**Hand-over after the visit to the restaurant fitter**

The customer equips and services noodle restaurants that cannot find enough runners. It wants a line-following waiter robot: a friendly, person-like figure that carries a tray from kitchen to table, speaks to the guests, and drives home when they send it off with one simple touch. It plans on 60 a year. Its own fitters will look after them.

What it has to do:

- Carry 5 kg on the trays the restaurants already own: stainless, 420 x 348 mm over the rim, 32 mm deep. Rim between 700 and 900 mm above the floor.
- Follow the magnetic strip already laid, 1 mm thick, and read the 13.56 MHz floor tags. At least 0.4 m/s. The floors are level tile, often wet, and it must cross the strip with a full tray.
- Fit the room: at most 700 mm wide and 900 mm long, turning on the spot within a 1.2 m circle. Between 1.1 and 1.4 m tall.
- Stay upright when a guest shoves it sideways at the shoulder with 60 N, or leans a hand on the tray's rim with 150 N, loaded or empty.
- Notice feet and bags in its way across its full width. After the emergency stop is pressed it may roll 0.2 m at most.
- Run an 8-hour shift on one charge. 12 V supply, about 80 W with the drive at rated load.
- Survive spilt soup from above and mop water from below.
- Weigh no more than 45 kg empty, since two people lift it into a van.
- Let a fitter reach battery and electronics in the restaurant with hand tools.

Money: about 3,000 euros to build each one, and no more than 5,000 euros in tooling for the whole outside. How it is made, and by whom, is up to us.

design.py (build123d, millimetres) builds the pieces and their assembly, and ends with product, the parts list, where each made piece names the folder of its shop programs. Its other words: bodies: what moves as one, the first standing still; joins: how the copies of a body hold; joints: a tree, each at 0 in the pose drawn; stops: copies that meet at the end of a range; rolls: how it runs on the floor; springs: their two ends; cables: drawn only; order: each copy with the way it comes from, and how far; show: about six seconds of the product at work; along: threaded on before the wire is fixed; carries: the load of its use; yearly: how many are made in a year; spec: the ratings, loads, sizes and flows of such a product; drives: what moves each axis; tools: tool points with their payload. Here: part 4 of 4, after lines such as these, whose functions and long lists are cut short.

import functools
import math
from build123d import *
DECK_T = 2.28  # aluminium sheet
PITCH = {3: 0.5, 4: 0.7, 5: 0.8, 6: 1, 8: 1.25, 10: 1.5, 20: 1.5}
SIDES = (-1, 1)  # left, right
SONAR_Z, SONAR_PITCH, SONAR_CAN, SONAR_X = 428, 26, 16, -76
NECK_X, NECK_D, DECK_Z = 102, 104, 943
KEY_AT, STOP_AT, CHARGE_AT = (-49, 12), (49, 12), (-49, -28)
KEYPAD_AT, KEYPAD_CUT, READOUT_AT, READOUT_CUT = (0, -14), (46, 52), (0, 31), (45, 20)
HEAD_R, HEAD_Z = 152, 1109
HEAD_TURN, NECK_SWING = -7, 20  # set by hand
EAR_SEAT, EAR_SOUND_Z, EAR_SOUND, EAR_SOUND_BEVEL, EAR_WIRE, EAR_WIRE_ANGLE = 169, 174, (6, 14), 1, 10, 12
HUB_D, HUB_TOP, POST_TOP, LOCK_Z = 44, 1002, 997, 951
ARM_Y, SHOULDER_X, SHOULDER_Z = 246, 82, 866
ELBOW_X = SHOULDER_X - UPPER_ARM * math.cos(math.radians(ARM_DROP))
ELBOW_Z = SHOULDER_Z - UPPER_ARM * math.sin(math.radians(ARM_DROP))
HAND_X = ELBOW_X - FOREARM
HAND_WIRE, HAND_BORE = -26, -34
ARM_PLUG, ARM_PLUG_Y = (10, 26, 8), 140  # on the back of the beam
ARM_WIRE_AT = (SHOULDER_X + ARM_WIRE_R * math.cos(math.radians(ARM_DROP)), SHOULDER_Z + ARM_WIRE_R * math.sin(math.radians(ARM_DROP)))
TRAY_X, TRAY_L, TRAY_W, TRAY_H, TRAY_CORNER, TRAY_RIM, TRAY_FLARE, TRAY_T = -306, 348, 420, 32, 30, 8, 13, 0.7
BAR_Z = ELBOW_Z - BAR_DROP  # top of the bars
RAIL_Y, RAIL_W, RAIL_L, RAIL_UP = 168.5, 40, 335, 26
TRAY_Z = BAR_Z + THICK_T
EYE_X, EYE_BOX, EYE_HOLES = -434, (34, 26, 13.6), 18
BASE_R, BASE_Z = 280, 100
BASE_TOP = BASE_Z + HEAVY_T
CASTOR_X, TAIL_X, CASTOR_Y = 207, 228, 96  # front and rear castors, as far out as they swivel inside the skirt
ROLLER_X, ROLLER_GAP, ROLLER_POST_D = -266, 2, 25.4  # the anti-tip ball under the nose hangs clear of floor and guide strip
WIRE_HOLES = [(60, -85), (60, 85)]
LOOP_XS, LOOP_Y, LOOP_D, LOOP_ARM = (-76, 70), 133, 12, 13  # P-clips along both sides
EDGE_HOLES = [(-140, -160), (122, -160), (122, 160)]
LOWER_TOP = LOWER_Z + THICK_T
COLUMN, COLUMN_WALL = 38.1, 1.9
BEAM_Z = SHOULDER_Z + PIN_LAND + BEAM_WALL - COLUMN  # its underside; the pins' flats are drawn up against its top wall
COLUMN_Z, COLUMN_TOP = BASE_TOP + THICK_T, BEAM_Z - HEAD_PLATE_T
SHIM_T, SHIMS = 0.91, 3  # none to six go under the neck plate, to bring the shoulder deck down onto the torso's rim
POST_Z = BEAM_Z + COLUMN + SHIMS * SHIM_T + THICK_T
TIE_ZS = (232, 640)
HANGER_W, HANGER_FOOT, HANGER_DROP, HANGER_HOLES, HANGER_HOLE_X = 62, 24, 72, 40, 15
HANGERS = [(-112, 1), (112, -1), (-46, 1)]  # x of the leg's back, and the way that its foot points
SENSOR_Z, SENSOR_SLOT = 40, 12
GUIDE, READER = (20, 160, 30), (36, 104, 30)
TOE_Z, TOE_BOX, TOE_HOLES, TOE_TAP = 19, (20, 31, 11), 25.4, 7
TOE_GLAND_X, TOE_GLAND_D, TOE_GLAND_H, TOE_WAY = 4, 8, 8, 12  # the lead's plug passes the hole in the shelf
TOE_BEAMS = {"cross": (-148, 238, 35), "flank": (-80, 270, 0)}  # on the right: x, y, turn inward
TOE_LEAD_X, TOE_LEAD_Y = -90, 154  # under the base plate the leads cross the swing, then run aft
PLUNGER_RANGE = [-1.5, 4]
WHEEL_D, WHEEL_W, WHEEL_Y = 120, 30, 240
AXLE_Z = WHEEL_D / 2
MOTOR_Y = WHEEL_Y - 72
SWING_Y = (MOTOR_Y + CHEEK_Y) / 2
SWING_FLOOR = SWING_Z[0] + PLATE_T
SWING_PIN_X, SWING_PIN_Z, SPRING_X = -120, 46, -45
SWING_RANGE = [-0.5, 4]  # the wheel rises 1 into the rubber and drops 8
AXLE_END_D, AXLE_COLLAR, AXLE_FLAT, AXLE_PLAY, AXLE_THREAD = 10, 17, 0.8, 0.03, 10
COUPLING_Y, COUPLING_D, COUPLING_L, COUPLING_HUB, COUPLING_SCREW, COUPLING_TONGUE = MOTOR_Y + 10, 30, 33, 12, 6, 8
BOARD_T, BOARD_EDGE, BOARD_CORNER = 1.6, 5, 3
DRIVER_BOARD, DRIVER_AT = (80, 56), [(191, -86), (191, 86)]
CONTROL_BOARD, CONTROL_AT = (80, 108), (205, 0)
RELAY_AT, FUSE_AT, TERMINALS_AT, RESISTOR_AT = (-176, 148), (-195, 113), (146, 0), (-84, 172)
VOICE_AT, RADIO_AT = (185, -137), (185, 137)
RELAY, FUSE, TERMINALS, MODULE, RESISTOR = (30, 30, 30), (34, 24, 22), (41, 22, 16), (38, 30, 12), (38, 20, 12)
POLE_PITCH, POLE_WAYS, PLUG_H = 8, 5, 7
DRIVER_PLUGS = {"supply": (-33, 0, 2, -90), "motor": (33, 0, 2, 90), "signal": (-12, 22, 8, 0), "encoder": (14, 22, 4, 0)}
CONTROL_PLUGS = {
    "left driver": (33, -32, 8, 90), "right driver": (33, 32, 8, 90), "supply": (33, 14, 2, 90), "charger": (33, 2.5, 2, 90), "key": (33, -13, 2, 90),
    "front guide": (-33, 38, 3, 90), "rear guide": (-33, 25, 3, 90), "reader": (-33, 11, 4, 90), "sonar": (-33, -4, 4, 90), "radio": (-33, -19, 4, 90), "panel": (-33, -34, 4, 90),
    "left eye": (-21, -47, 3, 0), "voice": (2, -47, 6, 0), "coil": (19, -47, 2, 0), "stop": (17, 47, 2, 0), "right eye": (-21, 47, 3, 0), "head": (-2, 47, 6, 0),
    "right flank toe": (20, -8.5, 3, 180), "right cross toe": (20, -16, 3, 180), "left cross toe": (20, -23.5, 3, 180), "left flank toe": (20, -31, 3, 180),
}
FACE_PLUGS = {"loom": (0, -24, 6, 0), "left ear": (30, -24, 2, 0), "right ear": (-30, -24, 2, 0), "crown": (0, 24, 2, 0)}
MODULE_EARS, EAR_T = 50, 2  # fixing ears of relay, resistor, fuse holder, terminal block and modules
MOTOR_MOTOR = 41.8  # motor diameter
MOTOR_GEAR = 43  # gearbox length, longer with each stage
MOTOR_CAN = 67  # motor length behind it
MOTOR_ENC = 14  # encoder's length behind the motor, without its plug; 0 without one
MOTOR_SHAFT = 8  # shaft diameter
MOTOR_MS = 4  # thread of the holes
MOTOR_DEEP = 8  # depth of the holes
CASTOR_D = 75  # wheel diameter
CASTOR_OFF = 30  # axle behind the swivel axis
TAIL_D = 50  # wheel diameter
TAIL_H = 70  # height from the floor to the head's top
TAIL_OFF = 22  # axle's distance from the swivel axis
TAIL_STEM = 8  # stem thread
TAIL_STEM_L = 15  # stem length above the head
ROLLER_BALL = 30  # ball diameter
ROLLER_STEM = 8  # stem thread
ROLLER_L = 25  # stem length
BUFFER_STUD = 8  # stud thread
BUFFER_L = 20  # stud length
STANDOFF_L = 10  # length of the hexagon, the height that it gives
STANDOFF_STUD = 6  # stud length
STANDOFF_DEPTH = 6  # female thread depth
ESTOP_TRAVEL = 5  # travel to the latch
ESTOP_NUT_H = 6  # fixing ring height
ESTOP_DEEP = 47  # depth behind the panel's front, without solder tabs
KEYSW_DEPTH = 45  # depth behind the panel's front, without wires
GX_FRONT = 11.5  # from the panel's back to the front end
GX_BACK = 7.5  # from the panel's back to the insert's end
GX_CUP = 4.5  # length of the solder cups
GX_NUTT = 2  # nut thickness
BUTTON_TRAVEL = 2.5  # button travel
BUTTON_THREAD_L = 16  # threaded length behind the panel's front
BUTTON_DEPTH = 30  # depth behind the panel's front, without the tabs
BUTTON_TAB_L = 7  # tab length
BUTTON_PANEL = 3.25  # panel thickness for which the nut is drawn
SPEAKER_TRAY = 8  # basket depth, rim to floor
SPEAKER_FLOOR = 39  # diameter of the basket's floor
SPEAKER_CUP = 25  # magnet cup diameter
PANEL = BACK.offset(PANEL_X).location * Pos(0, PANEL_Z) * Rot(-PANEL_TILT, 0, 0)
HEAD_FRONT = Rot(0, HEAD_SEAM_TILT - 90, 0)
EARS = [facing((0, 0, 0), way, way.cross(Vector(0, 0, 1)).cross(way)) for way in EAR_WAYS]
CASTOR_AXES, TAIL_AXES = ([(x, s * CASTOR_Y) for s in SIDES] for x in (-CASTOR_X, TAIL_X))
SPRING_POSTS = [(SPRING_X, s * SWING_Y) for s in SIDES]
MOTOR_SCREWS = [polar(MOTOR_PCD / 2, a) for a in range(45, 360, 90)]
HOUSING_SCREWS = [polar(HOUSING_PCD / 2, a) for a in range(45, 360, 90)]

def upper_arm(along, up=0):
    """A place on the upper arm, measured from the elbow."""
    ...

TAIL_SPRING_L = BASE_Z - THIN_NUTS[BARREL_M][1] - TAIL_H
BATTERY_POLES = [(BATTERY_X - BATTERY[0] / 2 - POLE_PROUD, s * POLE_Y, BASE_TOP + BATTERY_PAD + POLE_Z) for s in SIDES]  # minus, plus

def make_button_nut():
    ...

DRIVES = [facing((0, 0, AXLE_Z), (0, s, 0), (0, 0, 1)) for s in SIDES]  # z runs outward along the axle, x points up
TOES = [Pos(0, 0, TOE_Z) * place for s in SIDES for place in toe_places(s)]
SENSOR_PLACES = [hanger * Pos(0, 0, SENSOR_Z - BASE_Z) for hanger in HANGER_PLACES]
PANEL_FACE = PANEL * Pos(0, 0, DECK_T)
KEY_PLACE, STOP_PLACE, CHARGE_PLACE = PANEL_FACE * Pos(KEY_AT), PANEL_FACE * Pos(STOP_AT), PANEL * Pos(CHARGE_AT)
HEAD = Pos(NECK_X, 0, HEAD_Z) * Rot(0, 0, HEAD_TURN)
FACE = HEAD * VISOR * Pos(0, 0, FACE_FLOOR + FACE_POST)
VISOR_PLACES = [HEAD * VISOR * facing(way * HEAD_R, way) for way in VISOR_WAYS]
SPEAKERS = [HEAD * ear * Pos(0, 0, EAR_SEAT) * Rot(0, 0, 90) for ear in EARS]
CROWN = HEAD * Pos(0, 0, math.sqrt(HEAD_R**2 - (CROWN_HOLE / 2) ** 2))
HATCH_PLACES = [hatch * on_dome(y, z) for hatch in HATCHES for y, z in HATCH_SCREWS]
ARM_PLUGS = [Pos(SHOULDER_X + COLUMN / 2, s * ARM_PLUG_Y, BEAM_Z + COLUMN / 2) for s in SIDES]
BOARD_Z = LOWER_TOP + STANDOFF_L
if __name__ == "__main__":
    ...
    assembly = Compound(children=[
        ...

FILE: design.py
        CROWN * make_button_nut(),  # Crown button nut-1
    ])


# ================================================================ pieces
def made(material, finish, *names, **more):
    return {name: {"folder": name.lower().replace(" ", "_"), "material": material, "finish": finish, **more} for name in names}


def standard(size, *names, **more):
    return {name: {"bought": size, **more} for name in names}


def unit(name, material, finish, grams, *threads, **more):
    return {"bought": name, "material": material, "finish": finish, "grams": grams, **({"threads": list(threads)} if threads else {}), **more}


def thread(male, d, start, end, pitch=None):
    return {"male": male, "d": d, "pitch": pitch or PITCH[d], "from": list(start), "to": list(end)}


def axial(male, d, start, end, pitch=None):
    return thread(male, d, (0, 0, start), (0, 0, end), pitch)


SILVER, BLACK, DARK = "#a9abb0 paint", "black plastic", "blackened steel"
GEAR_MOTOR = "planetary gear motor 42 mm, 12 V 35 W, 40:1, 75 rpm, 2.7 N m, Hall encoder"
CASTOR = "swivel castor, top plate 77 x 67, 75 x 25 polyurethane, 75 kg"
REAR_CASTOR = "swivel castor with stem 50 x 18, M8 x 15, 40 kg"
NOSE_BALL = "ball castor with stem 30, M8 x 25, nylon ball, 35 kg"
BUFFER = "rubber foot with stud 30 x 15, M8 x 20, 40 kg"
STOP_BUTTON = "emergency stop button 22 mm, 40 mm head, twist release, 1 NC"
KEY_SWITCH = "key switch 22 mm, off and on, 1 NO 6 A"
SOCKET = "GX16 charging socket, 2 pins, 7 A"
SPEAKER = "small loudspeaker 50 x 16, 8 ohm, 1 W"
PUSH_BUTTON = "black push button 19 mm, momentary, 1 NO"
TOE_SENSOR = "photoelectric obstacle sensor 31 x 20 x 11, narrow beam, background suppression, range 1 m, 12 V 20 mA, NPN, IP67"
SEALANT = "polyurethane body sealant, sandable and paintable"
SENSOR_THREADS = [thread(False, 4, (0, s * HANGER_HOLES / 2, 0), (-10, s * HANGER_HOLES / 2, 0)) for s in SIDES]

PIECES = {
    **made("ABS", SILVER, "Skirt", "Hatch", "Torso front", "Torso back", "Shoulder deck", "Head front", "Head back"),
    **made("ABS", SILVER, "Neck collar", "Shoulder cover left", "Shoulder cover right", "Elbow cover", "Hand"),
    **made("resin", SILVER, "Ear", "Shoulder collar"),
    **made("PETG", BLACK, "Hatch ledge", "Skirt block", "Waist ring", "Shoulder lip left", "Shoulder lip right", "Sonar holder", "Head ring", "Face frame"),
    **made("PETG", BLACK, "Seam strip left", "Seam strip right", "Upper seam strip left", "Upper seam strip right"),
    **made("PETG", SILVER, "Panel frame"),
    **made("acrylic", "#0b0b0e plastic", "Visor"),
    **made("mild steel S235", "black paint", "Column foot", "Column", "Column head", "Shoulder beam"),
    **made("mild steel S235", "zinc steel", "Swing bracket left", "Swing bracket right", "Neck plate", "Neck post", "Neck flange", "Hub spacer", "Spring post", "Beam sleeve", "Lock ring"),
    **made("aluminium 5052-H32", "aluminium", "Base plate", "Lower deck", "Waist deck", "Sensor hanger", "Battery hoop", "Battery stop", "Neck shim", "Toe shelf"),
    **made("aluminium 5052-H32", SILVER, "Back panel"),
    **made("aluminium 6061-T6", "aluminium", "Bearing housing", "Wheel hub", "Pivot block", "Shoulder pin left", "Shoulder pin right", "Tray spacer", "Lower pillar", "Upper pillar"),
    **made("aluminium 6061-T6", "aluminium", "Buffer post", "Nose post", "Toe pillar"),
    **made("brass C360", "brass", "Plunger guide"),
    **made("stainless steel 303", "stainless steel", "Plunger"),
    **made("stainless steel 304", "stainless steel", "Arm tube", "Tray bar", "Tray rail", "Catch foot", "Catch post", "Tray catch"),
    **made("steel C45", "bright steel", "Axle", "Pivot sleeve"),
    **made("spring steel", "spring steel", "Spring", "Plunger spring"),
    **made("rubber", "black rubber", "Tyre", "Battery pad"),
    **made("FR4", "green", "Driver board", "Control board"),
    **made("FR4", "black", "Face board"),
    **standard("ISO4762 M3x18", "Infrared screw", finish=DARK),
    **standard("ISO4762 M4x8", "Shoulder deck screw"),
    **standard("ISO4762 M4x10", "Motor screw"),
    **standard("ISO4762 M4x55", "Cover screw", finish=DARK),
    **standard("ISO4762 M5x10", "Waist screw"),
    **standard("ISO4762 M5x12", "Skirt screw"),
    **standard("ISO4762 M5x16", "Housing screw"),
    **standard("ISO4762 M5x40", "Arm screw", finish=DARK),
    **standard("ISO4762 M5x55", "Catch screw", finish=DARK),
    **standard("ISO4762 M5x60", "Elbow screw", "Hand screw", finish=DARK),
    **standard("ISO4762 M6x16", "Drive screw", "Pillar screw", "Pin screw", "Toe pillar screw"),
    **standard("ISO4762 M6x65", "Pivot screw"),
    **standard("ISO4762 M8x25", "Foot screw"),
    **standard("ISO4762 M8x60", "Yoke screw"),
    **standard("ISO7380 M3x6", "Board screw", "Face screw"),
    **standard("ISO7380 M3x8", "Visor screw", "Toe sensor screw"),
    **standard("ISO7380 M4x8", "Switchgear screw", "Terminal screw", "Clip screw", "Panel screw"),
    **standard("ISO7380 M4x10", "Sensor screw"),
    **standard("ISO7380 M4x10", "Hatch screw", finish=DARK),
    **standard("ISO7380 M5x8", "Hanger screw", "Battery screw"),
    **standard("ISO7380 M6x10", "Castor screw"),
    **standard("ISO7380 M6x12", "Lower deck screw", "Waist deck screw", "Toe shelf screw"),
    **standard("ISO10642 M6x16", "Nose screw"),
    **standard("ISO4026 M4x8", "Coupling screw"),
    **standard("ISO4026 M5x25", "Neck screw"),
    **standard("ISO7040 M5", "Housing nut", "Catch nut"),
    **standard("ISO7040 M6", "Pivot nut"),
    **standard("ISO7040 M8", "Foot nut"),
    **standard("ISO7040 M10", "Axle nut"),
    **standard("ISO4035 M8", "Buffer nut"),
    **standard("ISO4035 M20x1.5", "Plunger guide nut"),
    **standard("ISO7089 M6", "Castor washer"),
    **standard("ISO7089 M10", "Axle washer"),
    **standard("INSERT M3x4", "Face insert", "Visor insert"),
    **standard("INSERT M4x6", "Hatch insert", "Panel insert"),
    **standard("INSERT M5x7", "Skirt insert", "Waist insert"),
    **standard("ISO2338 5x12", "Pivot dowel"),
    **standard("BEARING 6201", "Bearing outer ring", "Bearing inner ring"),
    "Gearbox": unit(GEAR_MOTOR, "steel", "bright steel", 350, *[thread(False, MOTOR_MS, (x, y, 0), (x, y, -MOTOR_DEEP)) for x, y in MOTOR_SCREWS]),
    "Motor": unit(GEAR_MOTOR, "steel", "zinc steel", 352),
    "Motor shaft": unit(GEAR_MOTOR, "steel", "bright steel", 12),
    "Coupling": unit("Oldham coupling 30 x 33, bores 8 and 10, 4 N m rated, 8 peak, takes 2 mm offset and 3 degrees", "aluminium", "aluminium", 46, *[thread(False, 4, (COUPLING_D / 2, 0, z), (bore / 2, 0, z)) for bore, z in ((MOTOR_SHAFT, COUPLING_SCREW), (AXLE_END_D, COUPLING_L - COUPLING_SCREW))]),
    "Circlip": unit("bore circlip DIN 472 32 x 1.2, groove 33.7 x 1.3", "spring steel", DARK, 2.3),
    "Key": unit("parallel key DIN6885 A 4 x 4 x 10, steel C45", "steel C45", "bright steel", 1.15),
    "Pivot bush": unit("flanged sintered bush 10 x 16 x 10, flange 22 x 3", "sintered bronze SINT-A50, oil-soaked", "bronze", 11.6),
    "Buffer stud": unit(BUFFER, "zinc steel", "zinc steel", 16.3, axial(True, BUFFER_STUD, 0, BUFFER_L)),
    "Buffer": unit(BUFFER, "rubber", "black rubber", 9.4),
    "Plunger pad": unit("rubber washer 14 x 20 x 3", "rubber", "black rubber", 0.6),
    "Rear castor head": unit(REAR_CASTOR, "zinc steel", "zinc steel", 34, axial(True, TAIL_STEM, 0, TAIL_STEM_L)),
    "Rear castor fork": unit(REAR_CASTOR, "zinc steel", "zinc steel", 57),
    "Rear castor wheel": unit(REAR_CASTOR, "rubber", "grey", 32),
    "Nose ball housing": unit(NOSE_BALL, "zinc steel", "zinc steel", 196, axial(True, ROLLER_STEM, 0, ROLLER_L)),
    "Nose ball": unit(NOSE_BALL, "pa6", "white nylon", 16),
    "Castor plate": unit(CASTOR, "zinc steel", "zinc steel", 153),
    "Castor fork": unit(CASTOR, "zinc steel", "zinc steel", 194),
    "Castor wheel": unit(CASTOR, "rubber", "grey", 87),
    "Base grommet": unit("open rubber grommet 20 x 15 x 6.4", "rubber", "black rubber", 2.8, flexible=True),
    "Standoff": unit("male-female hexagon standoff M3 x 10 + 6, 5.5 across flats, brass", "brass", "brass", 2.2, axial(True, 3, -0.75, -STANDOFF_STUD), axial(False, 3, STANDOFF_L, STANDOFF_L - STANDOFF_DEPTH)),
    "Cable tie": unit("cable tie 4.8 x 250", "PA6", BLACK, 1.3, flexible=True),
    "Cable clip": unit("nylon P-clip 12 x 10", "PA6", BLACK, 1),
    "Battery foam": unit("self-adhesive EPDM foam strip 20 x 6, 80 long", "foam", "black rubber", 1.4),
    "Hatch gasket": unit("self-adhesive closed-cell EPDM foam tape 5 x 3, 930 long", "foam", "black rubber", 2),
    "Waist seal": unit("polyurethane body sealant, grey, a bead of 9 ml", "polyurethane", "#a9abb0 rubber", 11, flexible=True),
    "Seam filler": unit(f"{SEALANT}, a bead of 1.2 ml", "polyurethane", SILVER, 1.5, flexible=True),
    "Head filler": unit(f"{SEALANT}, a bead of 1.7 ml", "polyurethane", SILVER, 2, flexible=True),
    "Ear blend": unit(f"{SEALANT}, a bead of 1 ml", "polyurethane", SILVER, 1.3, flexible=True),
    "Terminal boot": unit("insulating battery terminal boot, 12 mm", "rubber", "black rubber", 1.3),
    "Arm plug": unit("keyed wire-to-wire plug and socket, 3 ways, 3 A, in a self-adhesive clip", "PA6", BLACK, 3),
    "Battery": unit("sealed lead-acid battery 12 V 20 Ah, 181 x 77 x 167", "ABS", BLACK, 6000),
    "Relay": unit("changeover power relay, 12 V coil 0.15 A, 40 A NO, 30 A NC, flange mount", "PA6", BLACK, 38),
    "Braking resistor": unit("wirewound resistor 2.7 ohm 25 W, aluminium housed", "aluminium", "aluminium", 22),
    "Fuse holder": unit("blade fuse holder, 2 ways, with 15 A and 4 A fuses, 32 V", "PA6", BLACK, 30),
    "Terminal block": unit("push-in terminal block, 2 poles of 5 ways, 30 A", "PA6", "grey plastic", 30),
    "Voice module": unit("voice playback module 5 V, one bridged output, 2 W into 4 ohm, cased", "ABS", "blue plastic", 18),
    "Radio module": unit("radio module 433 MHz 5 V, serial, cased", "ABS", "blue plastic", 16),
    "Guide sensor": unit("magnetic guide sensor bar 160 mm, 12 V 40 mA, analogue output 0 to 5 V", "aluminium", "black", 180, *SENSOR_THREADS),
    "Tag reader": unit("RFID floor tag reader 13.56 MHz, 12 V 80 mA, serial", "ABS", BLACK, 110, *SENSOR_THREADS),
    "Sonar": unit("ultrasonic ranging module 40 kHz, 5 V 15 mA", "FR4", "black", 9),
    "Infrared sensor": unit("infrared obstacle sensor 5 V 30 mA, range 0.8 m", "ABS", BLACK, 16),
    "Toe sensor": unit(TOE_SENSOR, "zinc alloy", "black", 25, *[thread(False, 3, (0, s * TOE_HOLES / 2, 0), (0, s * TOE_HOLES / 2, -TOE_TAP)) for s in SIDES]),
    "Keypad": unit("snap-in matrix keypad, 12 keys", "ABS", BLACK, 24),
    "Readout": unit("snap-in LED readout, 3 digits, with key scanner, I2C, 5 V 60 mA", "ABS", "#5a0d0d plastic", 14),
    "Key switch": unit(KEY_SWITCH, "pa6", BLACK, 12, axial(True, 22, -2, -16, 1.5)),
    "Key switch nut": unit(KEY_SWITCH, "pa6", "grey plastic", 2.5, axial(False, 22, -DECK_T, -DECK_T - 5, 1.5)),
    "Key switch lock": unit(KEY_SWITCH, "zinc alloy", "chrome", 24),
    "Key switch contacts": unit(KEY_SWITCH, "pa6", "grey plastic", 20),
    "Stop button": unit(STOP_BUTTON, "pa6", BLACK, 14, axial(True, 22, -13, -0.5, 1.5)),
    "Stop button head": unit(STOP_BUTTON, "pa6", "red plastic", 14),
    "Stop button nut": unit(STOP_BUTTON, "pa6", "grey plastic", 4, axial(False, 22, -DECK_T - ESTOP_NUT_H, -DECK_T, 1.5)),
    "Stop button contacts": unit(STOP_BUTTON, "pa6", "grey plastic", 17),
    "Charging socket": unit(SOCKET, "zinc alloy, nickel plated", "nickel", 11.7, axial(True, 16, 0, GX_FRONT, 1)),
    "Charging socket nut": unit(SOCKET, "brass, nickel plated", "nickel", 1.4, axial(False, 16, DECK_T, DECK_T + GX_NUTT, 1)),
    "Speaker": unit(SPEAKER, "zinc steel", "zinc steel", 35.7),
    "Speaker cone": unit(SPEAKER, "paper or polyester film", "black", 0.5, flexible=True),
    "Speaker gasket": unit(SPEAKER, "grey board", "grey", 0.4),
    "Speaker terminals": unit(SPEAKER, "epoxy board with solder pads", "green", 0.1),
    "Crown button": unit(PUSH_BUTTON, "stainless steel 304", DARK, 21.6, axial(True, 19, 0, -BUTTON_THREAD_L, 1)),
    "Crown button cap": unit(PUSH_BUTTON, "stainless steel 304", DARK, 3.6),
    "Crown button nut": unit(PUSH_BUTTON, "nickel brass", "nickel", 4.2, axial(False, 19, -BUTTON_PANEL, -BUTTON_PANEL - 3, 1)),
    "Tray": unit("deep-drawn stainless serving tray 420 x 348 x 32, food grade", "stainless steel 304", "stainless steel", 1050),
    "Bowl": unit("porcelain noodle bowl 274 x 76", "porcelain", "white", 900, prop=True),
    "Soup": unit("noodle soup, one portion", "food", "#b5561c", 900, prop=True),
}


def copies(name, count, group=0):
    """The names of one group of count copies."""
    return [f"{name}-{group * count + k}" for k in range(1, count + 1)]


def each(group, *names):
    return [f"{name}-{group + 1}" for name in names]


def one(*names):
    return each(0, *names)


def xyz(place):
    return [round(v, 3) for v in (place.position if isinstance(place, Location) else Vector(place))]


def normal(place, sign=1):
    return xyz(place.z_axis.direction * sign)


# ================================================================ bodies, joints, joins
HANDED = list(enumerate(zip(SIDES, ("left", "right"))))
ENDS = list(enumerate(zip(SIDES, ("front", "rear"))))
SPEAKER_PARTS = ("Speaker", "Speaker cone", "Speaker gasket", "Speaker terminals")
BODIES = {"frame": one("Base plate")}
JOINTS, JOINS, STOPS = [], [], []


def join(kind, first, *others):
    JOINS.extend([first, other, kind] for other in others)


for k, (s, side) in HANDED:
    BODIES[f"{side} swing"] = one(f"Swing bracket {side}") + each(k, "Gearbox", "Motor", "Bearing housing", "Circlip", "Pivot sleeve", "Pivot screw", "Pivot nut") + copies("Motor screw", 4, k) + copies("Housing screw", 4, k) + copies("Housing nut", 4, k) + copies("Bearing outer ring", 2, k)
    BODIES[f"{side} wheel"] = each(k, "Axle", "Motor shaft", "Coupling", "Hub spacer", "Key", "Wheel hub", "Tyre", "Axle washer", "Axle nut") + copies("Coupling screw", 2, k) + copies("Bearing inner ring", 2, k)
    JOINTS.append({"name": f"{side} swing", "type": "hinge", "on": "frame", "moves": f"{side} swing", "at": [SWING_PIN_X, s * SWING_Y, SWING_PIN_Z], "axis": [0, 1, 0], "range": SWING_RANGE})
    JOINTS.append({"name": f"{side} wheel", "type": "hinge", "on": f"{side} swing", "moves": f"{side} wheel", "at": [0, s * WHEEL_Y, AXLE_Z], "axis": [0, -1, 0]})
    STOPS += [{"joint": f"{side} swing", "at": end, "between": [f"Swing bracket {side}-1", buffer]} for end, buffer in zip(SWING_RANGE, copies("Buffer", 2, k))]
    join("press", f"Bearing housing-{k + 1}", *copies("Bearing outer ring", 2, k))
    join("snap", *each(k, "Circlip", "Bearing housing"))
    join("press", f"Axle-{k + 1}", *copies("Bearing inner ring", 2, k))
    join("glue", *each(k, "Tyre", "Wheel hub"))
    join("press", f"Pivot block-{k + 1}", *copies("Pivot bush", 2, k))
    join("press", "Base plate-1", *copies("Pivot dowel", 2, k))
    join("glue", f"Ear-{k + 1}", f"Speaker gasket-{k + 1}", "Head front-1", "Head back-1")  # bedded on sealant, which is cut with a thread to change a speaker
    join("glue", *each(k, "Ear blend", "Ear"), "Head front-1", "Head back-1")
    join("glue", "Shoulder beam-1", f"Arm plug-{k + 1}")
    join("press", "Battery-1", f"Terminal boot-{k + 1}")
    for piece in (f"Seam strip {side}-1", f"Upper seam strip {side}-1", f"Seam filler-{k + 1}"):
        join("glue", piece, "Torso front-1", "Torso back-1")
    join("glue", f"Shoulder lip {side}-1", "Torso front-1", "Torso back-1")
    join("glue", f"Shoulder cover {side}-1", f"Shoulder collar-{k + 1}")
    join("weld", f"Tray rail-{k + 1}", *copies("Tray bar", 2), f"Catch foot-{k + 1}")
    join("weld", *each(k, "Catch foot", "Catch post"))
    join("rests", "Tray-1", f"Tray rail-{k + 1}")

WHEELS, SPRINGS = [], []
for k, (s, side) in HANDED:
    plunger, (x, y) = f"{side} plunger", TAIL_AXES[k]
    BODIES[plunger] = each(k, "Plunger", "Rear castor head", "Plunger pad")
    JOINTS.append({"name": plunger, "type": "slide", "on": "frame", "moves": plunger, "at": [x, y, BASE_Z], "axis": [0, 0, 1], "range": PLUNGER_RANGE})
    STOPS += [{"joint": plunger, "at": end, "between": each(k, piece, "Plunger guide")} for end, piece in zip(PLUNGER_RANGE, ("Plunger", "Plunger pad"))]
    SPRINGS.append({"copy": f"Plunger spring-{k + 1}", "from": ["frame", [x, y, TAIL_H + TAIL_SPRING_L]], "to": [plunger, [x, y, TAIL_H]]})
    SPRINGS.append({"copy": f"Spring-{k + 1}", "from": ["frame", [*SPRING_POSTS[k], BASE_Z]], "to": [f"{side} swing", [*SPRING_POSTS[k], SWING_FLOOR]]})
    WHEELS.append([f"{side} wheel", f"Tyre-{k + 1}"])
    for end, piece, on, x, trail, d in (("front", "Castor", "frame", -CASTOR_X, CASTOR_OFF, CASTOR_D), ("rear", "Rear castor", plunger, TAIL_X, TAIL_OFF, TAIL_D)):
        castor = f"{end} {side} castor"
        BODIES[castor], BODIES[f"{castor} wheel"] = each(k, f"{piece} fork"), each(k, f"{piece} wheel")
        JOINTS.append({"name": castor, "type": "hinge", "on": on, "moves": castor, "at": [x, y, BASE_Z], "axis": [0, 0, 1]})
        JOINTS.append({"name": f"{castor} wheel", "type": "hinge", "on": castor, "moves": f"{castor} wheel", "at": [x + trail, y, d / 2], "axis": [0, -1, 0]})
        WHEELS.append([f"{castor} wheel", f"{piece} wheel-{k + 1}"])
BODIES["nose ball"] = one("Nose ball")
JOINTS.append({"name": "nose ball", "type": "hinge", "on": "frame", "moves": "nose ball", "at": [ROLLER_X, 0, ROLLER_GAP + ROLLER_BALL / 2], "axis": [0, -1, 0]})

BODIES["head"] = one("Neck collar", "Lock ring", "Neck screw", "Head back", "Head ring", "Head front", "Head filler", "Face frame", "Face board", "Visor", "Crown button", "Crown button nut")
BODIES["head"] += [c for name in ("Face insert", "Face screw", "Visor insert", "Visor screw") for c in copies(name, 4)] + [c for name in ("Ear", "Ear blend", *SPEAKER_PARTS) for c in copies(name, 2)]
BODIES |= {"crown button": one("Crown button cap"), "stop button": one("Stop button head"), "key": one("Key switch lock")}
NECK_END = NECK_SWING + 0.5
JOINTS += [
    {"name": "neck", "type": "hinge", "on": "frame", "moves": "head", "at": [NECK_X, 0, DECK_Z], "axis": [0, 0, 1], "range": [-NECK_END - HEAD_TURN, NECK_END - HEAD_TURN], "holds_by": one("Neck screw", "Neck post")},
    {"name": "crown button", "type": "slide", "on": "head", "moves": "crown button", "at": xyz(CROWN), "axis": [0, 0, -1], "range": [0, BUTTON_TRAVEL], "holds_by": one("Crown button cap", "Crown button")},
    {"name": "stop button", "type": "slide", "on": "frame", "moves": "stop button", "at": xyz(STOP_PLACE), "axis": normal(PANEL, -1), "range": [0, ESTOP_TRAVEL], "holds_by": one("Stop button head", "Stop button")},
    {"name": "key", "type": "hinge", "on": "frame", "moves": "key", "at": xyz(KEY_PLACE), "axis": normal(PANEL), "range": [-90, 0], "holds_by": one("Key switch lock", "Key switch")},
]
STOPS += [{"joint": "neck", "at": way * NECK_END - HEAD_TURN, "between": one("Neck collar", "Shoulder deck screw")} for way in SIDES]

join("weld", "Column-1", "Column foot-1", "Column head-1")
join("weld", "Neck post-1", "Neck plate-1", "Neck flange-1")
join("glue", "Base plate-1", *copies("Battery pad", 2))
join("snap", "Base plate-1", *copies("Base grommet", 5))
join("glue", "Battery hoop-1", *copies("Battery foam", 3))
join("glue", "Battery stop-1", "Battery foam-4")
join("tie", "Column-1", *copies("Cable tie", 2))
join("glue", "Skirt-1", *copies("Hatch ledge", 2), *copies("Skirt block", 4))
join("glue", "Waist seal-1", "Skirt-1", "Torso front-1", "Torso back-1")
for k in range(2):
    join("glue", *each(k, "Hatch ledge", "Hatch gasket"))
join("glue", "Waist ring-1", "Torso front-1", "Torso back-1")
join("glue", "Sonar holder-1", "Torso front-1", "Sonar-1")  # the sonar by a bead of silicone, which peels off to change it
join("glue", "Panel frame-1", "Torso back-1")
join("snap", "Back panel-1", "Keypad-1", "Readout-1")
join("glue", "Head ring-1", "Head front-1", "Head back-1")
join("glue", "Head filler-1", "Head front-1", "Head back-1")
join("glue", "Neck collar-1", "Head back-1", "Lock ring-1")
join("glue", "Face frame-1", "Head front-1")
join("rests", "Bowl-1", "Tray-1")
join("rests", "Soup-1", "Bowl-1")

for k in range(4):
    join("press", *each(k, "Skirt block", "Skirt insert"))
for k in range(2):
    join("press", f"Hatch ledge-{k + 1}", *copies("Hatch insert", 4, k))
join("press", "Panel frame-1", *copies("Panel insert", 4))
join("press", "Waist ring-1", *copies("Waist insert", 6))
join("press", "Face frame-1", *copies("Face insert", 4), *copies("Visor insert", 4))


# ================================================================ order of assembly
ABOVE, BELOW, AHEAD, BEHIND = (0, 0, 1), (0, 0, -1), (-1, 0, 0), (1, 0, 0)


def put(what, way=None, travel=40, **more):
    step = {"put": [what] if isinstance(what, str) else what, **more}
    return step | {"from": list(way), "travel": travel} if way else step


def group(name, *steps):
    return {"group": name, "steps": list(steps)}


def singly(name, places, travel=25):
    """Screws or inserts that each come in along their own axis."""
    return [put(copy, normal(place), travel) for copy, place in zip(copies(name, len(places)), places)]

def drive_steps(k, s, side):
    out, inside = (0, s, 0), (0, -s, 0)
    near, far = ([f"Bearing {ring} ring-{2 * k + n}" for ring in ("outer", "inner")] for n in (1, 2))
    bushes, buffers = copies("Pivot bush", 2, k), (2 * k, 2 * k + 1)
    return [
        group(f"{side} axle", put(each(k, "Bearing housing")), put(far, inside), put(near, inside), put(each(k, "Circlip"), inside), put(each(k, "Axle"), inside, 80)),
        group(f"{side} wheel", put(each(k, "Wheel hub")), put(each(k, "Tyre"), inside)),
        group(f"{side} pivot", put(each(k, "Pivot block")), put(bushes[0], (0, -1, 0)), put(bushes[1], (0, 1, 0)), put(each(k, "Pivot sleeve"), out, 60)),
        *[group(f"buffer {n + 1}", put(each(n, "Buffer stud", "Buffer")), put(each(n, "Buffer nut"), ABOVE), put(each(n, "Buffer post"), ABOVE)) for n in buffers],
        group(
            f"{side} drive",
            put(f"Swing bracket {side}-1"),
            put(each(k, "Gearbox", "Motor", "Motor shaft"), inside),
            put(copies("Motor screw", 4, k), path=[[0, 14 * s, 0], [0, 0, 60]]),
            put(each(k, "Coupling"), out, 60),
            put(f"@{side} axle", out),
            put(copies("Housing screw", 4, k), out),
            *[put(nut, path=[[0, -10 * s, 0], [math.copysign(20, xyz(DRIVES[k] * Pos(at))[0]), 0, 0], [0, 0, 60]]) for nut, at in zip(copies("Housing nut", 4, k), HOUSING_SCREWS)],
            put(copies("Coupling screw", 2, k), ABOVE),
            put(each(k, "Hub spacer"), out),
            put(each(k, "Key"), ABOVE),
            put(f"@{side} wheel", out, 70),
            put(each(k, "Axle washer"), out),
            put(each(k, "Axle nut"), out),
            put(f"@{side} pivot", ABOVE, 60),
            put(each(k, "Pivot screw"), out, 140),
            put(each(k, "Pivot nut"), inside, 130),
            put(each(k, "Spring"), ABOVE, 100),
        ),
        put(copies("Pivot dowel", 2, k), BELOW),
        put(each(k, "Spring post"), BELOW),
        *[put(f"@buffer {n + 1}", BELOW) for n in buffers],
        put([f"Drive screw-{5 + k}", *copies("Drive screw", 2, 3 + k)], ABOVE),
        put(f"@{side} drive", BELOW, 120),
        put(copies("Drive screw", 2, k), ABOVE),
    ]


def plunger_steps(k):
    return [
        put(each(k, "Plunger guide"), ABOVE),
        put(each(k, "Plunger guide nut"), BELOW),
        put(each(k, "Plunger"), ABOVE, 60),
        put(each(k, "Plunger spring"), BELOW),
        put(each(k, "Plunger pad"), BELOW),
        put(each(k, "Rear castor head", "Rear castor fork", "Rear castor wheel"), BELOW, 110),
    ]


def toe_steps(k, side):
    return [
        group(
            f"{side} toe",
            put(each(k, "Toe shelf")),
            put(copies("Toe sensor", 2, k), BELOW),
            put(copies("Toe sensor screw", 4, k), ABOVE),
            put(copies("Toe pillar", 2, k), ABOVE),
            put(copies("Toe shelf screw", 2, k), BELOW),
        ),
        put(f"@{side} toe", BELOW, 110),
        put(copies("Toe pillar screw", 2, k), ABOVE),
    ]


def arm_steps(k, s, side):
    along, over = upper_arm(-1).position, upper_arm(0, 1).position
    return [
        group(f"{side} shoulder", put(f"Shoulder cover {side}-1"), put(each(k, "Shoulder collar"), (0, -s, 0))),
        group(  # the sensor's lead is threaded through tube, hand and cover here, on the bench
            f"{side} arm",
            put(each(k, "Arm tube")),
            put(each(k, "Elbow cover"), AHEAD, 300),
            put(each(k, "Hand"), AHEAD, 80),
        ),
        group(
            f"{side} limb",
            put(f"@{side} shoulder"),
            put(f"Shoulder pin {side}-1", (0, -s, 0), 100),
            put(f"@{side} arm", xyz(along), 130),
            put(each(k, "Arm screw", "Cover screw"), xyz(over), 90),
        ),
        put(f"@{side} limb", (0, s, 0), 200),
        put(copies("Pin screw", 2, k), ABOVE, 130),
    ]


SEAM = normal(HEAD * HEAD_FRONT)
GAZE = normal(FACE)
DESK, UNDER_DESK = normal(PANEL), normal(PANEL, -1)
ORDER = [
    put("Base plate-1"),
    put(copies("Base grommet", 5), ABOVE),
    put(copies("Lower pillar", 4), ABOVE),
    put(copies("Pillar screw", 4), BELOW),
    group("column", put("Column foot-1"), put("Column-1", ABOVE), put("Column head-1", ABOVE)),
    put("@column", ABOVE),
    put(copies("Foot screw", 4), path=[[0, 0, 160], [0, 300, 0]]),
    put(copies("Foot nut", 4), BELOW, 110),
    *[step for k, sensor in enumerate(("Guide sensor-1", "Guide sensor-2", "Tag reader-1")) for step in (
        group(f"sensor {k + 1}", put(each(k, "Sensor hanger")), put(sensor, (-HANGERS[k][1], 0, 0)), put(copies("Sensor screw", 2, k), (HANGERS[k][1], 0, 0))),
        put(f"@sensor {k + 1}", BELOW, 90),
        put(copies("Hanger screw", 2, k), BELOW, 90),
    )],
    *[put(each(k, "Castor plate", "Castor fork", "Castor wheel"), BELOW, 110) for k in range(2)],
    *[put(copies(name, 8)[k::2], path=[[0, 0, -drop], [0, 30 * s, 0], [0, 0, -100]]) for name, drop in (("Castor washer", 4), ("Castor screw", 12)) for k, s in enumerate(SIDES)],
    group("nose", put("Nose post-1"), put(one("Nose ball housing", "Nose ball"), BELOW)),
    put("@nose", BELOW, 110),
    put("Nose screw-1", ABOVE),
    put(copies("Cable clip", 4, 1), BELOW, 110),  # with the toe sensors' leads laid in
    put(copies("Clip screw", 4, 1), BELOW, 110),
    *[step for k, (s, side) in HANDED for step in plunger_steps(k) + drive_steps(k, s, side) + toe_steps(k, side)],
    put([*copies("Battery pad", 2), "Battery stop-2"], ABOVE, 760),
    group("hoop", put("Battery hoop-1"), put(copies("Battery foam", 3), BELOW, 100)),
    put("@hoop", ABOVE, 760),
    put("Battery-1", AHEAD, 260),
    put(copies("Terminal boot", 2), AHEAD),
    group("front stop", put("Battery stop-1"), put("Battery foam-4", BEHIND)),
    put("@front stop", AHEAD, 140),
    put(copies("Battery screw", 8), ABOVE, 760),
    put(one("Relay", "Braking resistor", "Fuse holder", "Voice module", "Radio module") + copies("Cable clip", 4), ABOVE, 760),
    put(copies("Switchgear screw", 10) + copies("Clip screw", 4), ABOVE, 760),
    group(
        "lower deck",
        put("Lower deck-1"),
        put(copies("Standoff", 12), ABOVE),
        put(copies("Driver board", 2) + one("Control board", "Terminal block"), ABOVE),
        put(copies("Board screw", 12) + copies("Terminal screw", 2), ABOVE),
    ),
    put("@lower deck", path=[[0, 0, 4], [220, 0, 0]]),
    put(copies("Lower deck screw", 4), ABOVE, 740),
    put(copies("Cable tie", 2), in_place="tied"),
    *[group(f"block {k + 1}", put(each(k, "Skirt block")), put(each(k, "Skirt insert"), BELOW)) for k in range(4)],
    *[group(f"{end} ledge", put(each(k, "Hatch ledge")), *singly("Hatch insert", HATCH_PLACES)[4 * k:4 * k + 4], put(each(k, "Hatch gasket"), (s, 0, 0))) for k, (s, end) in ENDS],
    group("skirt", put("Skirt-1"), *[put(f"@{end} ledge", path=[[-60 * s, 0, -20], [0, 0, -220]]) for k, (s, end) in ENDS], *[put(f"@block {k + 1}", BELOW, 130) for k in range(4)]),
    group("sonar", put("Sonar holder-1"), put("Sonar-1", BEHIND)),  # its lead is plugged in now, and hangs out through the waist
    group("waist ring", put("Waist ring-1"), put(copies("Waist insert", 6), BELOW)),
    group("panel frame", put("Panel frame-1"), put(copies("Panel insert", 4), DESK, 60)),
    group("torso front", put("Torso front-1"), put("@sonar", BEHIND, 170)),
    group(
        "torso",
        put("Torso back-1"),
        put("@panel frame", AHEAD, 200),
        put("@waist ring", AHEAD, 220),
        put(one("Seam strip left", "Seam strip right", "Shoulder lip left", "Shoulder lip right"), AHEAD, 220),
        put(one("Upper seam strip left", "Upper seam strip right"), AHEAD, 220),
        put("@torso front", AHEAD, 170),
        put(copies("Seam filler", 2), in_place="poured"),
    ),
    group("waist deck", put("Waist deck-1"), put(copies("Upper pillar", 4), BELOW), put(copies("Waist deck screw", 4), ABOVE)),
    # Torso, skirt and waist deck are joined on the bench through the skirt's open mouth, and go on and come off as one
    group("body", put("@torso"), put("@skirt", BELOW, 120), put("@waist deck", BELOW, 260), put(copies("Waist screw", 6), BELOW, 260)),
    put("@body", ABOVE, 850),
    put(copies("Pillar screw", 4, 1) + copies("Skirt screw", 4), BELOW, 120),
    put("Waist seal-1", in_place="poured"),
    group("beam", put("Shoulder beam-1"), put(copies("Arm plug", 2), BEHIND)),
    put("@beam", ABOVE, 80),
    put(copies("Beam sleeve", 2), ABOVE, 60),
    *[put(shim, ABOVE) for shim in copies("Neck shim", SHIMS)],
    group("neck", put("Neck plate-1"), put("Neck post-1", ABOVE), put("Neck flange-1", ABOVE, 80)),
    put("@neck", ABOVE),
    put(copies("Yoke screw", 2), ABOVE, 170),
    *[step for k, (s, side) in HANDED for step in arm_steps(k, s, side)],
    group("tray frame", put(copies("Tray bar", 2)), put(copies("Tray rail", 2), ABOVE), put(copies("Catch foot", 2), BELOW), put(copies("Catch post", 2), ABOVE), put(copies("Infrared sensor", 2), BELOW), put(copies("Infrared screw", 4), BELOW)),
    put(copies("Tray spacer", 4), BELOW, 60),
    put("@tray frame", path=[[0, 0, -40], [-300, 0, 0]]),
    put(copies("Elbow screw", 2) + copies("Hand screw", 2), ABOVE, 260),
    put("Shoulder deck-1", ABOVE, 120),
    put(copies("Shoulder deck screw", 3), ABOVE, 80),
    group("face frame", put("Face frame-1"), put(copies("Face insert", 4), GAZE, 70), *singly("Visor insert", VISOR_PLACES)),
    group(
        "face",
        put("Head front-1"),
        put("@face frame", path=[xyz(Vector(GAZE) * -60), xyz(Vector(SEAM) * -140)]),
        put(one("Crown button", "Crown button cap"), ABOVE, 50),
        put("Crown button nut-1", BELOW, 290),
    ),
    group("collar", put("Neck collar-1"), put("Lock ring-1", BELOW)),
    *[group(f"{side} ear", put(each(k, "Ear")), put(each(k, *SPEAKER_PARTS), normal(SPEAKERS[k], -1), 50)) for k, (s, side) in HANDED],
    group(
        "head",
        put("Head back-1"),
        put("@collar", BELOW, 70),
        put("Head ring-1", SEAM),
        put("@face", SEAM),
        put("Head filler-1", in_place="poured"),
        *[put(f"@{side} ear", normal(SPEAKERS[k])) for k, (s, side) in HANDED],
        put(copies("Ear blend", 2), in_place="poured"),
    ),
    put("@head", ABOVE, 70),  # the loom is drawn up through the collar and out of the open face
    put("Neck screw-1", xyz(HEAD.x_axis.direction), 300),
    put("Face board-1", GAZE, 70),  # with the loom and the leads of ears and crown plugged in
    put(copies("Face screw", 4), GAZE, 70),
    put("Visor-1", GAZE, 50),
    *singly("Visor screw", VISOR_PLACES),
    group(
        "panel",
        put("Back panel-1"),
        put(one("Key switch", "Key switch lock"), DESK),
        put("Key switch nut-1", UNDER_DESK),
        put("Key switch contacts-1", UNDER_DESK),
        put(one("Stop button", "Stop button head"), DESK),
        put("Stop button nut-1", UNDER_DESK, 60),
        put("Stop button contacts-1", UNDER_DESK, 60),
        put("Charging socket-1", UNDER_DESK, 70),
        put("Charging socket nut-1", DESK, 60),
        put(one("Keypad", "Readout"), DESK, 70),
    ),
    put("@panel", DESK, 170),
    put(copies("Panel screw", 4), DESK, 130),
    *[put(each(k, "Hatch"), (s, 0, 0), 320) for k, (s, end) in ENDS],
    *singly("Hatch screw", HATCH_PLACES, 120),
    put("Tray-1", ABOVE, 520),
    put(copies("Tray catch", 2), ABOVE, 100),  # fitted with a tray in place, to try them on its rim
    put(copies("Catch screw", 2), ABOVE, 160),
    put(copies("Catch nut", 2), BELOW),
    put("Bowl-1", ABOVE, 520),
    put("Soup-1", ABOVE, 520),
]

# ================================================================ cables
CABLES = []


def lead(d, *way, finish="black rubber", start="frame", end="frame"):
    """A cable along straight runs, bent round each corner to over three diameters.

    None among the points marks where it passes from the body start to the body end."""
    cross = next((k for k, p in enumerate(way) if p is None), len(way))
    points = [Vector(p) for p in way if p is not None]
    runs = [(b - a).normalized() for a, b in zip(points, points[1:])]
    marks = [(0, points[0], runs[0])]
    for k, (corner, into, out) in enumerate(zip(points[1:], runs, runs[1:]), 1):
        reach = 3.2 * d * math.tan(math.radians(into.get_angle(out)) / 2)
        marks += [(k, corner - into * reach, into), (k, corner + out * reach, out)]
    marks.append((len(runs), points[-1], runs[-1]))
    CABLES.append({"d": d, "finish": finish, "through": [[start if k < cross else end, xyz(point), xyz(run)] for k, point, run in marks]})


def plug(plugs, name, at):
    return Vector(at[0] + plugs[name][0], at[1] + plugs[name][1], BOARD_Z + BOARD_T + PLUG_H)


def level(point, z):
    return Vector(Vector(point).X, Vector(point).Y, z)


def drop(end, z):
    """The last two points of a lead that comes down from z."""
    return level(end, z), end


def control(name, z, pin=0):
    return drop(plug(CONTROL_PLUGS, name, CONTROL_AT) + (0, pin, 0), z)


def pole(sign, way):
    """The terminal block's top: the motor rail (1) and minus (-1), with its ways counted from the left."""
    return Vector(TERMINALS_AT[0] + sign * TERMINALS[1] / 4, TERMINALS_AT[1] + (way - POLE_WAYS // 2) * POLE_PITCH, LOWER_TOP + TERMINALS[2])


def clipped(side, lane):
    """Through the P-clips of one side: lane 0 lies on top, lane -1 inside, lane 1 outside and lane 2 underneath."""
    across, up = {0: (0, 2.4), -1: (-2.4, -2), 1: (2.4, -2), 2: (0, -4.6)}[lane]
    y, z = side * (LOOP_Y + across), BASE_TOP + (LOOP_D + EAR_T) / 2 + up
    return (LOOP_XS[0] - (50 if lane else 30), y, z), (LOOP_XS[1] + 30 + 5 * lane, y, z)


RED, GREY = "red rubber", "grey rubber"
MINUS, PLUS = BATTERY_POLES
FUSE_Z, FUSE_END, RELAY_TOP = BASE_TOP + 14, FUSE_AT[0] + FUSE[0] / 2, Vector(*RELAY_AT, BASE_TOP + RELAY[2])

# Battery, 15 A fuse and relay: 2.5 mm2
lead(4, PLUS, (FUSE_AT[0], *PLUS[1:]), (FUSE_AT[0], PLUS[1], FUSE_Z), (FUSE_AT[0], FUSE_AT[1] - FUSE[1] / 2, FUSE_Z), finish=RED)
lead(4, *[(FUSE_END + x, FUSE_AT[1] - 6, z) for x, z in ((0, FUSE_Z), (14, FUSE_Z), (14, 150))], *drop(RELAY_TOP + (-8, -7, 0), 150), finish=RED)
lead(4, *drop(RELAY_TOP + (8, -7, 0), 150)[::-1], (-140, LOOP_Y + 3, 150), *clipped(1, 0), (116, 100, 124), (116, 58, 135), (116, 58, 180), *drop(pole(1, 2), 180), finish=RED)
lead(4, MINUS, (MINUS[0] - 18, *MINUS[1:]), (-170, -LOOP_Y, 150), *clipped(-1, 0), (116, -100, 124), (116, -58, 135), (116, -58, 178), *drop(pole(-1, 2), 178))

# The relay's rest contact, through the braking resistor to minus: 0.75 mm2
RESISTOR_TOP = Vector(*RESISTOR_AT, BASE_TOP + RESISTOR[2])
lead(2, *drop(RELAY_TOP + (-8, 8, 0), 145)[::-1], *drop(RESISTOR_TOP + (-12, 0, 0), 145), finish=RED)
lead(2, *drop(RESISTOR_TOP + (12, 0, 0), 128)[::-1], (-140, 158, 120), (-140, 140, 109), *clipped(1, 2), (120, 84, 109), (120, 84, 172), *drop(pole(-1, 3), 172))

# 4 A fuse to the control board, and its return: 0.75 mm2 in a JST VH plug; twin lead to the relay's coil
lead(2, *[(FUSE_END + x, FUSE_AT[1] + 6, FUSE_Z) for x in (0, 12)], (-152, LOOP_Y - 2.4, 114), *clipped(1, -1), (124, 66, 114), (124, 66, 158), (164, 18, 158), *control("supply", 158, 2), finish=RED)
lead(2, *drop(pole(-1, 1), 158)[::-1], (152, -POLE_PITCH, 158), (168, 3.5, 158), *control("supply", 158, -2))
lead(3, *drop(RELAY_TOP + (8, 8, 0), 147)[::-1], (-148, 150, 147), *clipped(1, 1), (127, 104, 112), (127, 76, 112), (127, 76, 173), (160, 18, 173), (185, 18, 173), *control("coil", 173))

# Each driver: plus and minus of 1.5 mm2, a twin motor lead of 0.75 mm2, four cores from the encoder, eight to the control board
for k, (s, side) in HANDED:
    supply, motor, signal, encoder = (plug(DRIVER_PLUGS, name, DRIVER_AT[k]) for name in ("supply", "motor", "signal", "encoder"))
    for sign, finish in ((1, RED), (-1, "black rubber")):
        end = supply + (-4, -2.5 * sign, -3)
        lead(3, *drop(pole(sign, (POLE_WAYS - 1) * k), 167)[::-1], *drop(end + (3.5 * sign - 14, 0, 0), 167), end, finish=finish)
    (x, y), tail = WIRE_HOLES[k], (MOTOR_MOTOR / 2 + 3, s * (MOTOR_Y - MOTOR_GEAR - MOTOR_CAN - MOTOR_ENC / 2))
    lead(4, (*tail, AXLE_Z + 4), (x + 3, tail[1], AXLE_Z + 4), None, (x + 3, y, AXLE_Z + 4), (x + 3, y, 176), *drop(motor + (17, 0, -3), 176), motor + (4, 0, -3), start=f"{side} swing", finish=RED)
    lead(3, (*tail, AXLE_Z - 4), (x - 3, tail[1], AXLE_Z - 4), None, (x - 3, y, AXLE_Z - 4), (x - 3, y, 183), (160, y, 183), *drop(encoder, 183), start=f"{side} swing", finish=GREY)
    lead(4, *drop(signal, 164)[::-1], (198, 76 * s, 164), (234, 62 * s, 164), *control(f"{side} driver", 164), finish=GREY)

# Floor sensors, modules and sonar
(front_x, front_y), rear_hole, _ = EDGE_HOLES
front, rear, reader = (place * Pos(-size[0] / 2, s * size[1] / 2, 0) for place, size, s in zip(SENSOR_PLACES, (GUIDE, GUIDE, READER), (-1, 1, -1)))
outer, inner = front_y - 2.4, front_y + 2.4
past = [(-129, -106), (front_x + 4, -136)]  # between the castor's sweep and the swing
lead(3, front.position, *[(x, y, SENSOR_Z) for x, y in (*past, (front_x, outer))], (front_x, outer, 129), (front_x - 2, -138, 129), *clipped(-1, 1), (128, -104, 112), (128, -74, 112), (128, -74, 190), (160, 20, 190), *control("front guide", 190))
lead(3, *[(x, y, SENSOR_Z + 8) for x, y in (tuple(reader.position)[:2], (reader.position.X, -92), *past, (front_x, inner))], (front_x, inner, 121), (front_x, -135, 121), *clipped(-1, -1), (123, -100, 114), (123, -66, 114), (123, -66, 185), *control("reader", 185))
lead(3, rear.position, (*rear_hole, SENSOR_Z), (*rear_hole, 194), (rear_hole[0], -100, 194), *control("rear guide", 194))
lead(3, (*VOICE_AT, BASE_TOP + MODULE[2]), (*VOICE_AT, 190), *control("voice", 190))
lead(3, (*RADIO_AT, BASE_TOP + MODULE[2]), (*RADIO_AT, 190), (193, 47, 190), (193, 0, 190), *control("radio", 190))
lead(3, *control("sonar", 220)[::-1], (100, -34, 220), (40, -30, 230), (20, 0, SONAR_Z), (SONAR_X + BOARD_T + PLUG_H, 0, SONAR_Z))

# Toe sensors: three cores each, through two P-clips under the base plate and up through a grommet
for k, (s, side) in HANDED:
    (x, y), z = EDGE_HOLES[1 + k], BASE_Z - (LOOP_D + EAR_T) / 2
    for beam, place, lane, bend, rise in zip(TOE_BEAMS, TOES[2 * k:], (-2, 2), (219, 250), ((x - 5, y), (x, y + 5 * s))):
        gland, across, along, top = (place * Pos(TOE_GLAND_X, 0, TOE_GLAND_H)).position, TOE_LEAD_X + lane, s * (TOE_LEAD_Y + lane), 202 - lane
        under = [(*point, z) for point in ((across, s * bend), (across, along), (80, along), rise)]
        lead(3, gland, level(gland, z), *under, (*rise, top), (190, 120 * s, top), *control(f"{side} {beam} toe", top))

# The loom: side by side up the back of the column, under its two ties
LOOM_X, LOOM_PITCH = SHOULDER_X + COLUMN / 2 + 3, 5
SLACK_W, PANEL_SLACK, FACE_SLACK = 28, 50, 150  # service loops: width, drop beside the column, depth behind the face board


def climb(lane, name, z, *bends):
    """From a plug of the control board to the column at height z, and up a lane."""
    y = lane * LOOM_PITCH
    return *control(name, 182 if bends else z)[::-1], *bends, (LOOM_X + 26, y, z), (LOOM_X, y, z), (LOOM_X, y, TIE_ZS[1] + 30)


def to_panel(way, at, depth):
    """On from the column through a hanging loop, so that the panel is wired outside its frame."""
    loop = [Vector(way[-1]) + step for step in ((SLACK_W, 0, 0), (SLACK_W, 0, -PANEL_SLACK), (2 * SLACK_W, 0, -PANEL_SLACK))]
    bend, end = ((PANEL_FACE * Pos(*at, -depth - back)).position for back in (12, 0))
    return *way, *loop, bend - (70, 0, 0), bend, end


lead(3, *to_panel(climb(2, "stop", 210, (196, 26, 210)), STOP_AT, ESTOP_DEEP))
lead(3, *to_panel(climb(-2, "key", 208, (200, -11, 208)), KEY_AT, KEYSW_DEPTH))
lead(4, *to_panel(climb(0, "panel", 203), READOUT_AT, 16), finish=GREY)  # four cores
for u in (-10, 10):  # the readout's controller scans the keypad's rows and columns
    lead(3, *[(PANEL_FACE * Pos(u, v, -depth)).position for v, depth in ((KEYPAD_AT[1] + 18, 12), (KEYPAD_AT[1] + 18, 28), (READOUT_AT[1], 28), (READOUT_AT[1], 16))], finish=GREY)
lead(4, *to_panel(climb(-1, "charger", 216, (196, 2, 216), (160, 2, 216)), CHARGE_AT, DECK_T + GX_BACK + GX_CUP), finish=RED)  # two cores of 0.75 mm2 in a JST NV plug, which does not fit the supply's VH header

# Infrared sensors: the loom ends at a plug on the beam; each arm's own lead runs through the shoulder and down the tube, past its screws and spacers
for k, (s, side) in HANDED:
    y, drop_x, z = s * (ARM_Y - 7.3), HAND_X + HAND_WIRE, BAR_Z - EYE_BOX[2] / 2
    inward, outward = ((ARM_PLUGS[k] * Pos(ARM_PLUG[0] / 2, way * ARM_PLUG[1] / 2)).position for way in (-s, s))
    arm = [(ARM_WIRE_AT[0], y, ARM_WIRE_AT[1]), (ELBOW_X, y, ELBOW_Z), (HAND_X - 8, y, ELBOW_Z), (drop_x, s * ARM_Y, ELBOW_Z), (drop_x, s * ARM_Y, z)]
    lead(3, *climb(3 * s, f"{side} eye", 198), inward - (0, 30 * s, 0), inward)
    lead(3, outward, outward + (0, 6 * s, 0), (ARM_WIRE_AT[0], 178 * s, ARM_WIRE_AT[1]), *arm, (drop_x, s * RAIL_Y, z), (EYE_X + EYE_BOX[0] / 2, s * RAIL_Y, z))


# Head: through the neck post to the plugs behind the face board
def behind_face(name):
    """A loop in the head, so that the board is plugged in outside its well."""
    at = Vector(FACE_PLUGS[name][:2])
    return [(FACE * Pos(point - (0, 0, back))).position for point, back in ((at + at.normalized() * SLACK_W, FACE_SLACK), (at, FACE_SLACK), (at, PLUG_H))]


lead(4, *climb(1, "head", 203), (LOOM_X + 2, LOOM_PITCH, COLUMN_TOP - 70), (LOOM_X + 10, 0, COLUMN_TOP - 30), (LOOM_X + 10, 0, BEAM_Z + 8), (NECK_X + 4, 0, POST_Z - 10), (NECK_X + 4, 0, POST_TOP), None, (NECK_X + 4, 0, POST_TOP + 40), *behind_face("loom"), end="head", finish=GREY)
lead(3, *behind_face("crown")[::-1], (CROWN * Pos(0, 0, -70)).position, (CROWN * Pos(0, 0, -BUTTON_DEPTH - BUTTON_TAB_L)).position, start="head", end="head")
for k, (s, side) in HANDED:
    through = [(HEAD * EARS[k] * Rot(0, EAR_WIRE_ANGLE, 0) * Pos(0, 0, r)).position for r in (HEAD_R - 40, HEAD_R + 9)]
    lead(3, *behind_face(f"{side} ear")[::-1], *through, (SPEAKERS[k] * Pos(0, -(SPEAKER_FLOOR + SPEAKER_CUP) / 4, -SPEAKER_TRAY - 2)).position, start="head", end="head")

product = {
    "name": "Line-following waiter robot",
    "yearly": 60,
    "pieces": PIECES,
    "bodies": BODIES,
    "joins": JOINS,
    "joints": JOINTS,
    "stops": STOPS,
    "springs": SPRINGS,
    # The peak is not the motor's stall: the controller reads each driver's shunt and holds it to 6 A
    "drives": [{"joint": f"{side} wheel", "by": each(k, "Gearbox", "Motor shaft"), "rated": 2.7, "peak": 5.4, "speed": 450} for k, (s, side) in HANDED],
    "rolls": {"along": [-1, 0, 0], "wheels": WHEELS},
    "tools": [{"on": "Tray-1", "at": [TRAY_X, 0, TRAY_Z], "payload_kg": 5}],
    "carries": [{"on": ["Tray-1"], "newtons": 50}],
    # Motor rail, 12 V, 6 A rated and 12 A peak, from the 20 Ah battery through the 15 A fuse, the relay and the terminal block:
    #   one driver board (MOSFET bridge, 35 A transistors) for each motor, by the motor leads.
    #   When stop button, key or charger drop the relay, it lays the rail on the 2.7 ohm resistor: the motors feed that through the bridges' diodes
    #   The controller stops when a motor draws over 1.5 A for a second. That is 45 N for both, and the tyres grip to 55 N even on wet tile, so it feels what the sensors miss.
    # Standing rail, 12 V, through the 4 A fuse to the control board. A 14.8 V charger feeds it with 2.5 A through 10 A plugs, 2.5 mm tracks and a diode, so the socket's pins are dead;
    #   the controller sees a connected charger and drops the relay.
    # Keyed rail, 12 V, 0.9 A and 1.5 A at most, from a 2 A fuse and the key switch: relay coil through the stop button's closed contact, guide sensors, toe sensors, tag reader, converter.
    # Logic rail, 5 V, 2 A at most, from the converter on the control board: controllers, encoders, sonar, infrared sensors, panel, voice, radio, face.
    # Each encoder lead plugs into its driver board, whose signal lead carries it on to the control board; all other sensors plug in there.
    # The head loom carries 5 V, the face board's serial line and both wires of the bridged sound output; the speakers, in parallel, and the crown button plug into the face board.
    "cables": CABLES,
    "order": ORDER,
    "show": [
        {"move": {"neck": 25}, "seconds": 0.6},
        {"move": {"key": -90}, "seconds": 0.4},
        {"light": True, "seconds": 0.3},
        {"move": {"roll": 500}, "seconds": 2},
        {"move": {"crown button": BUTTON_TRAVEL}, "seconds": 0.3},
        {"move": {"crown button": 0}, "seconds": 0.3},
        {"move": {"roll": 1000}, "seconds": 2},
    ],
    # 80 W is the draw with both motors at rated torque. A shift takes 19 W on average: 11 W for the keyed rail, and 20 W for cruising, 40% of the time.
    # That is 152 Wh in 8 hours, 63% of the battery.
    "spec": {"grams": 35000, "volts": 12, "watts": 80, "run_hours": 8},
}
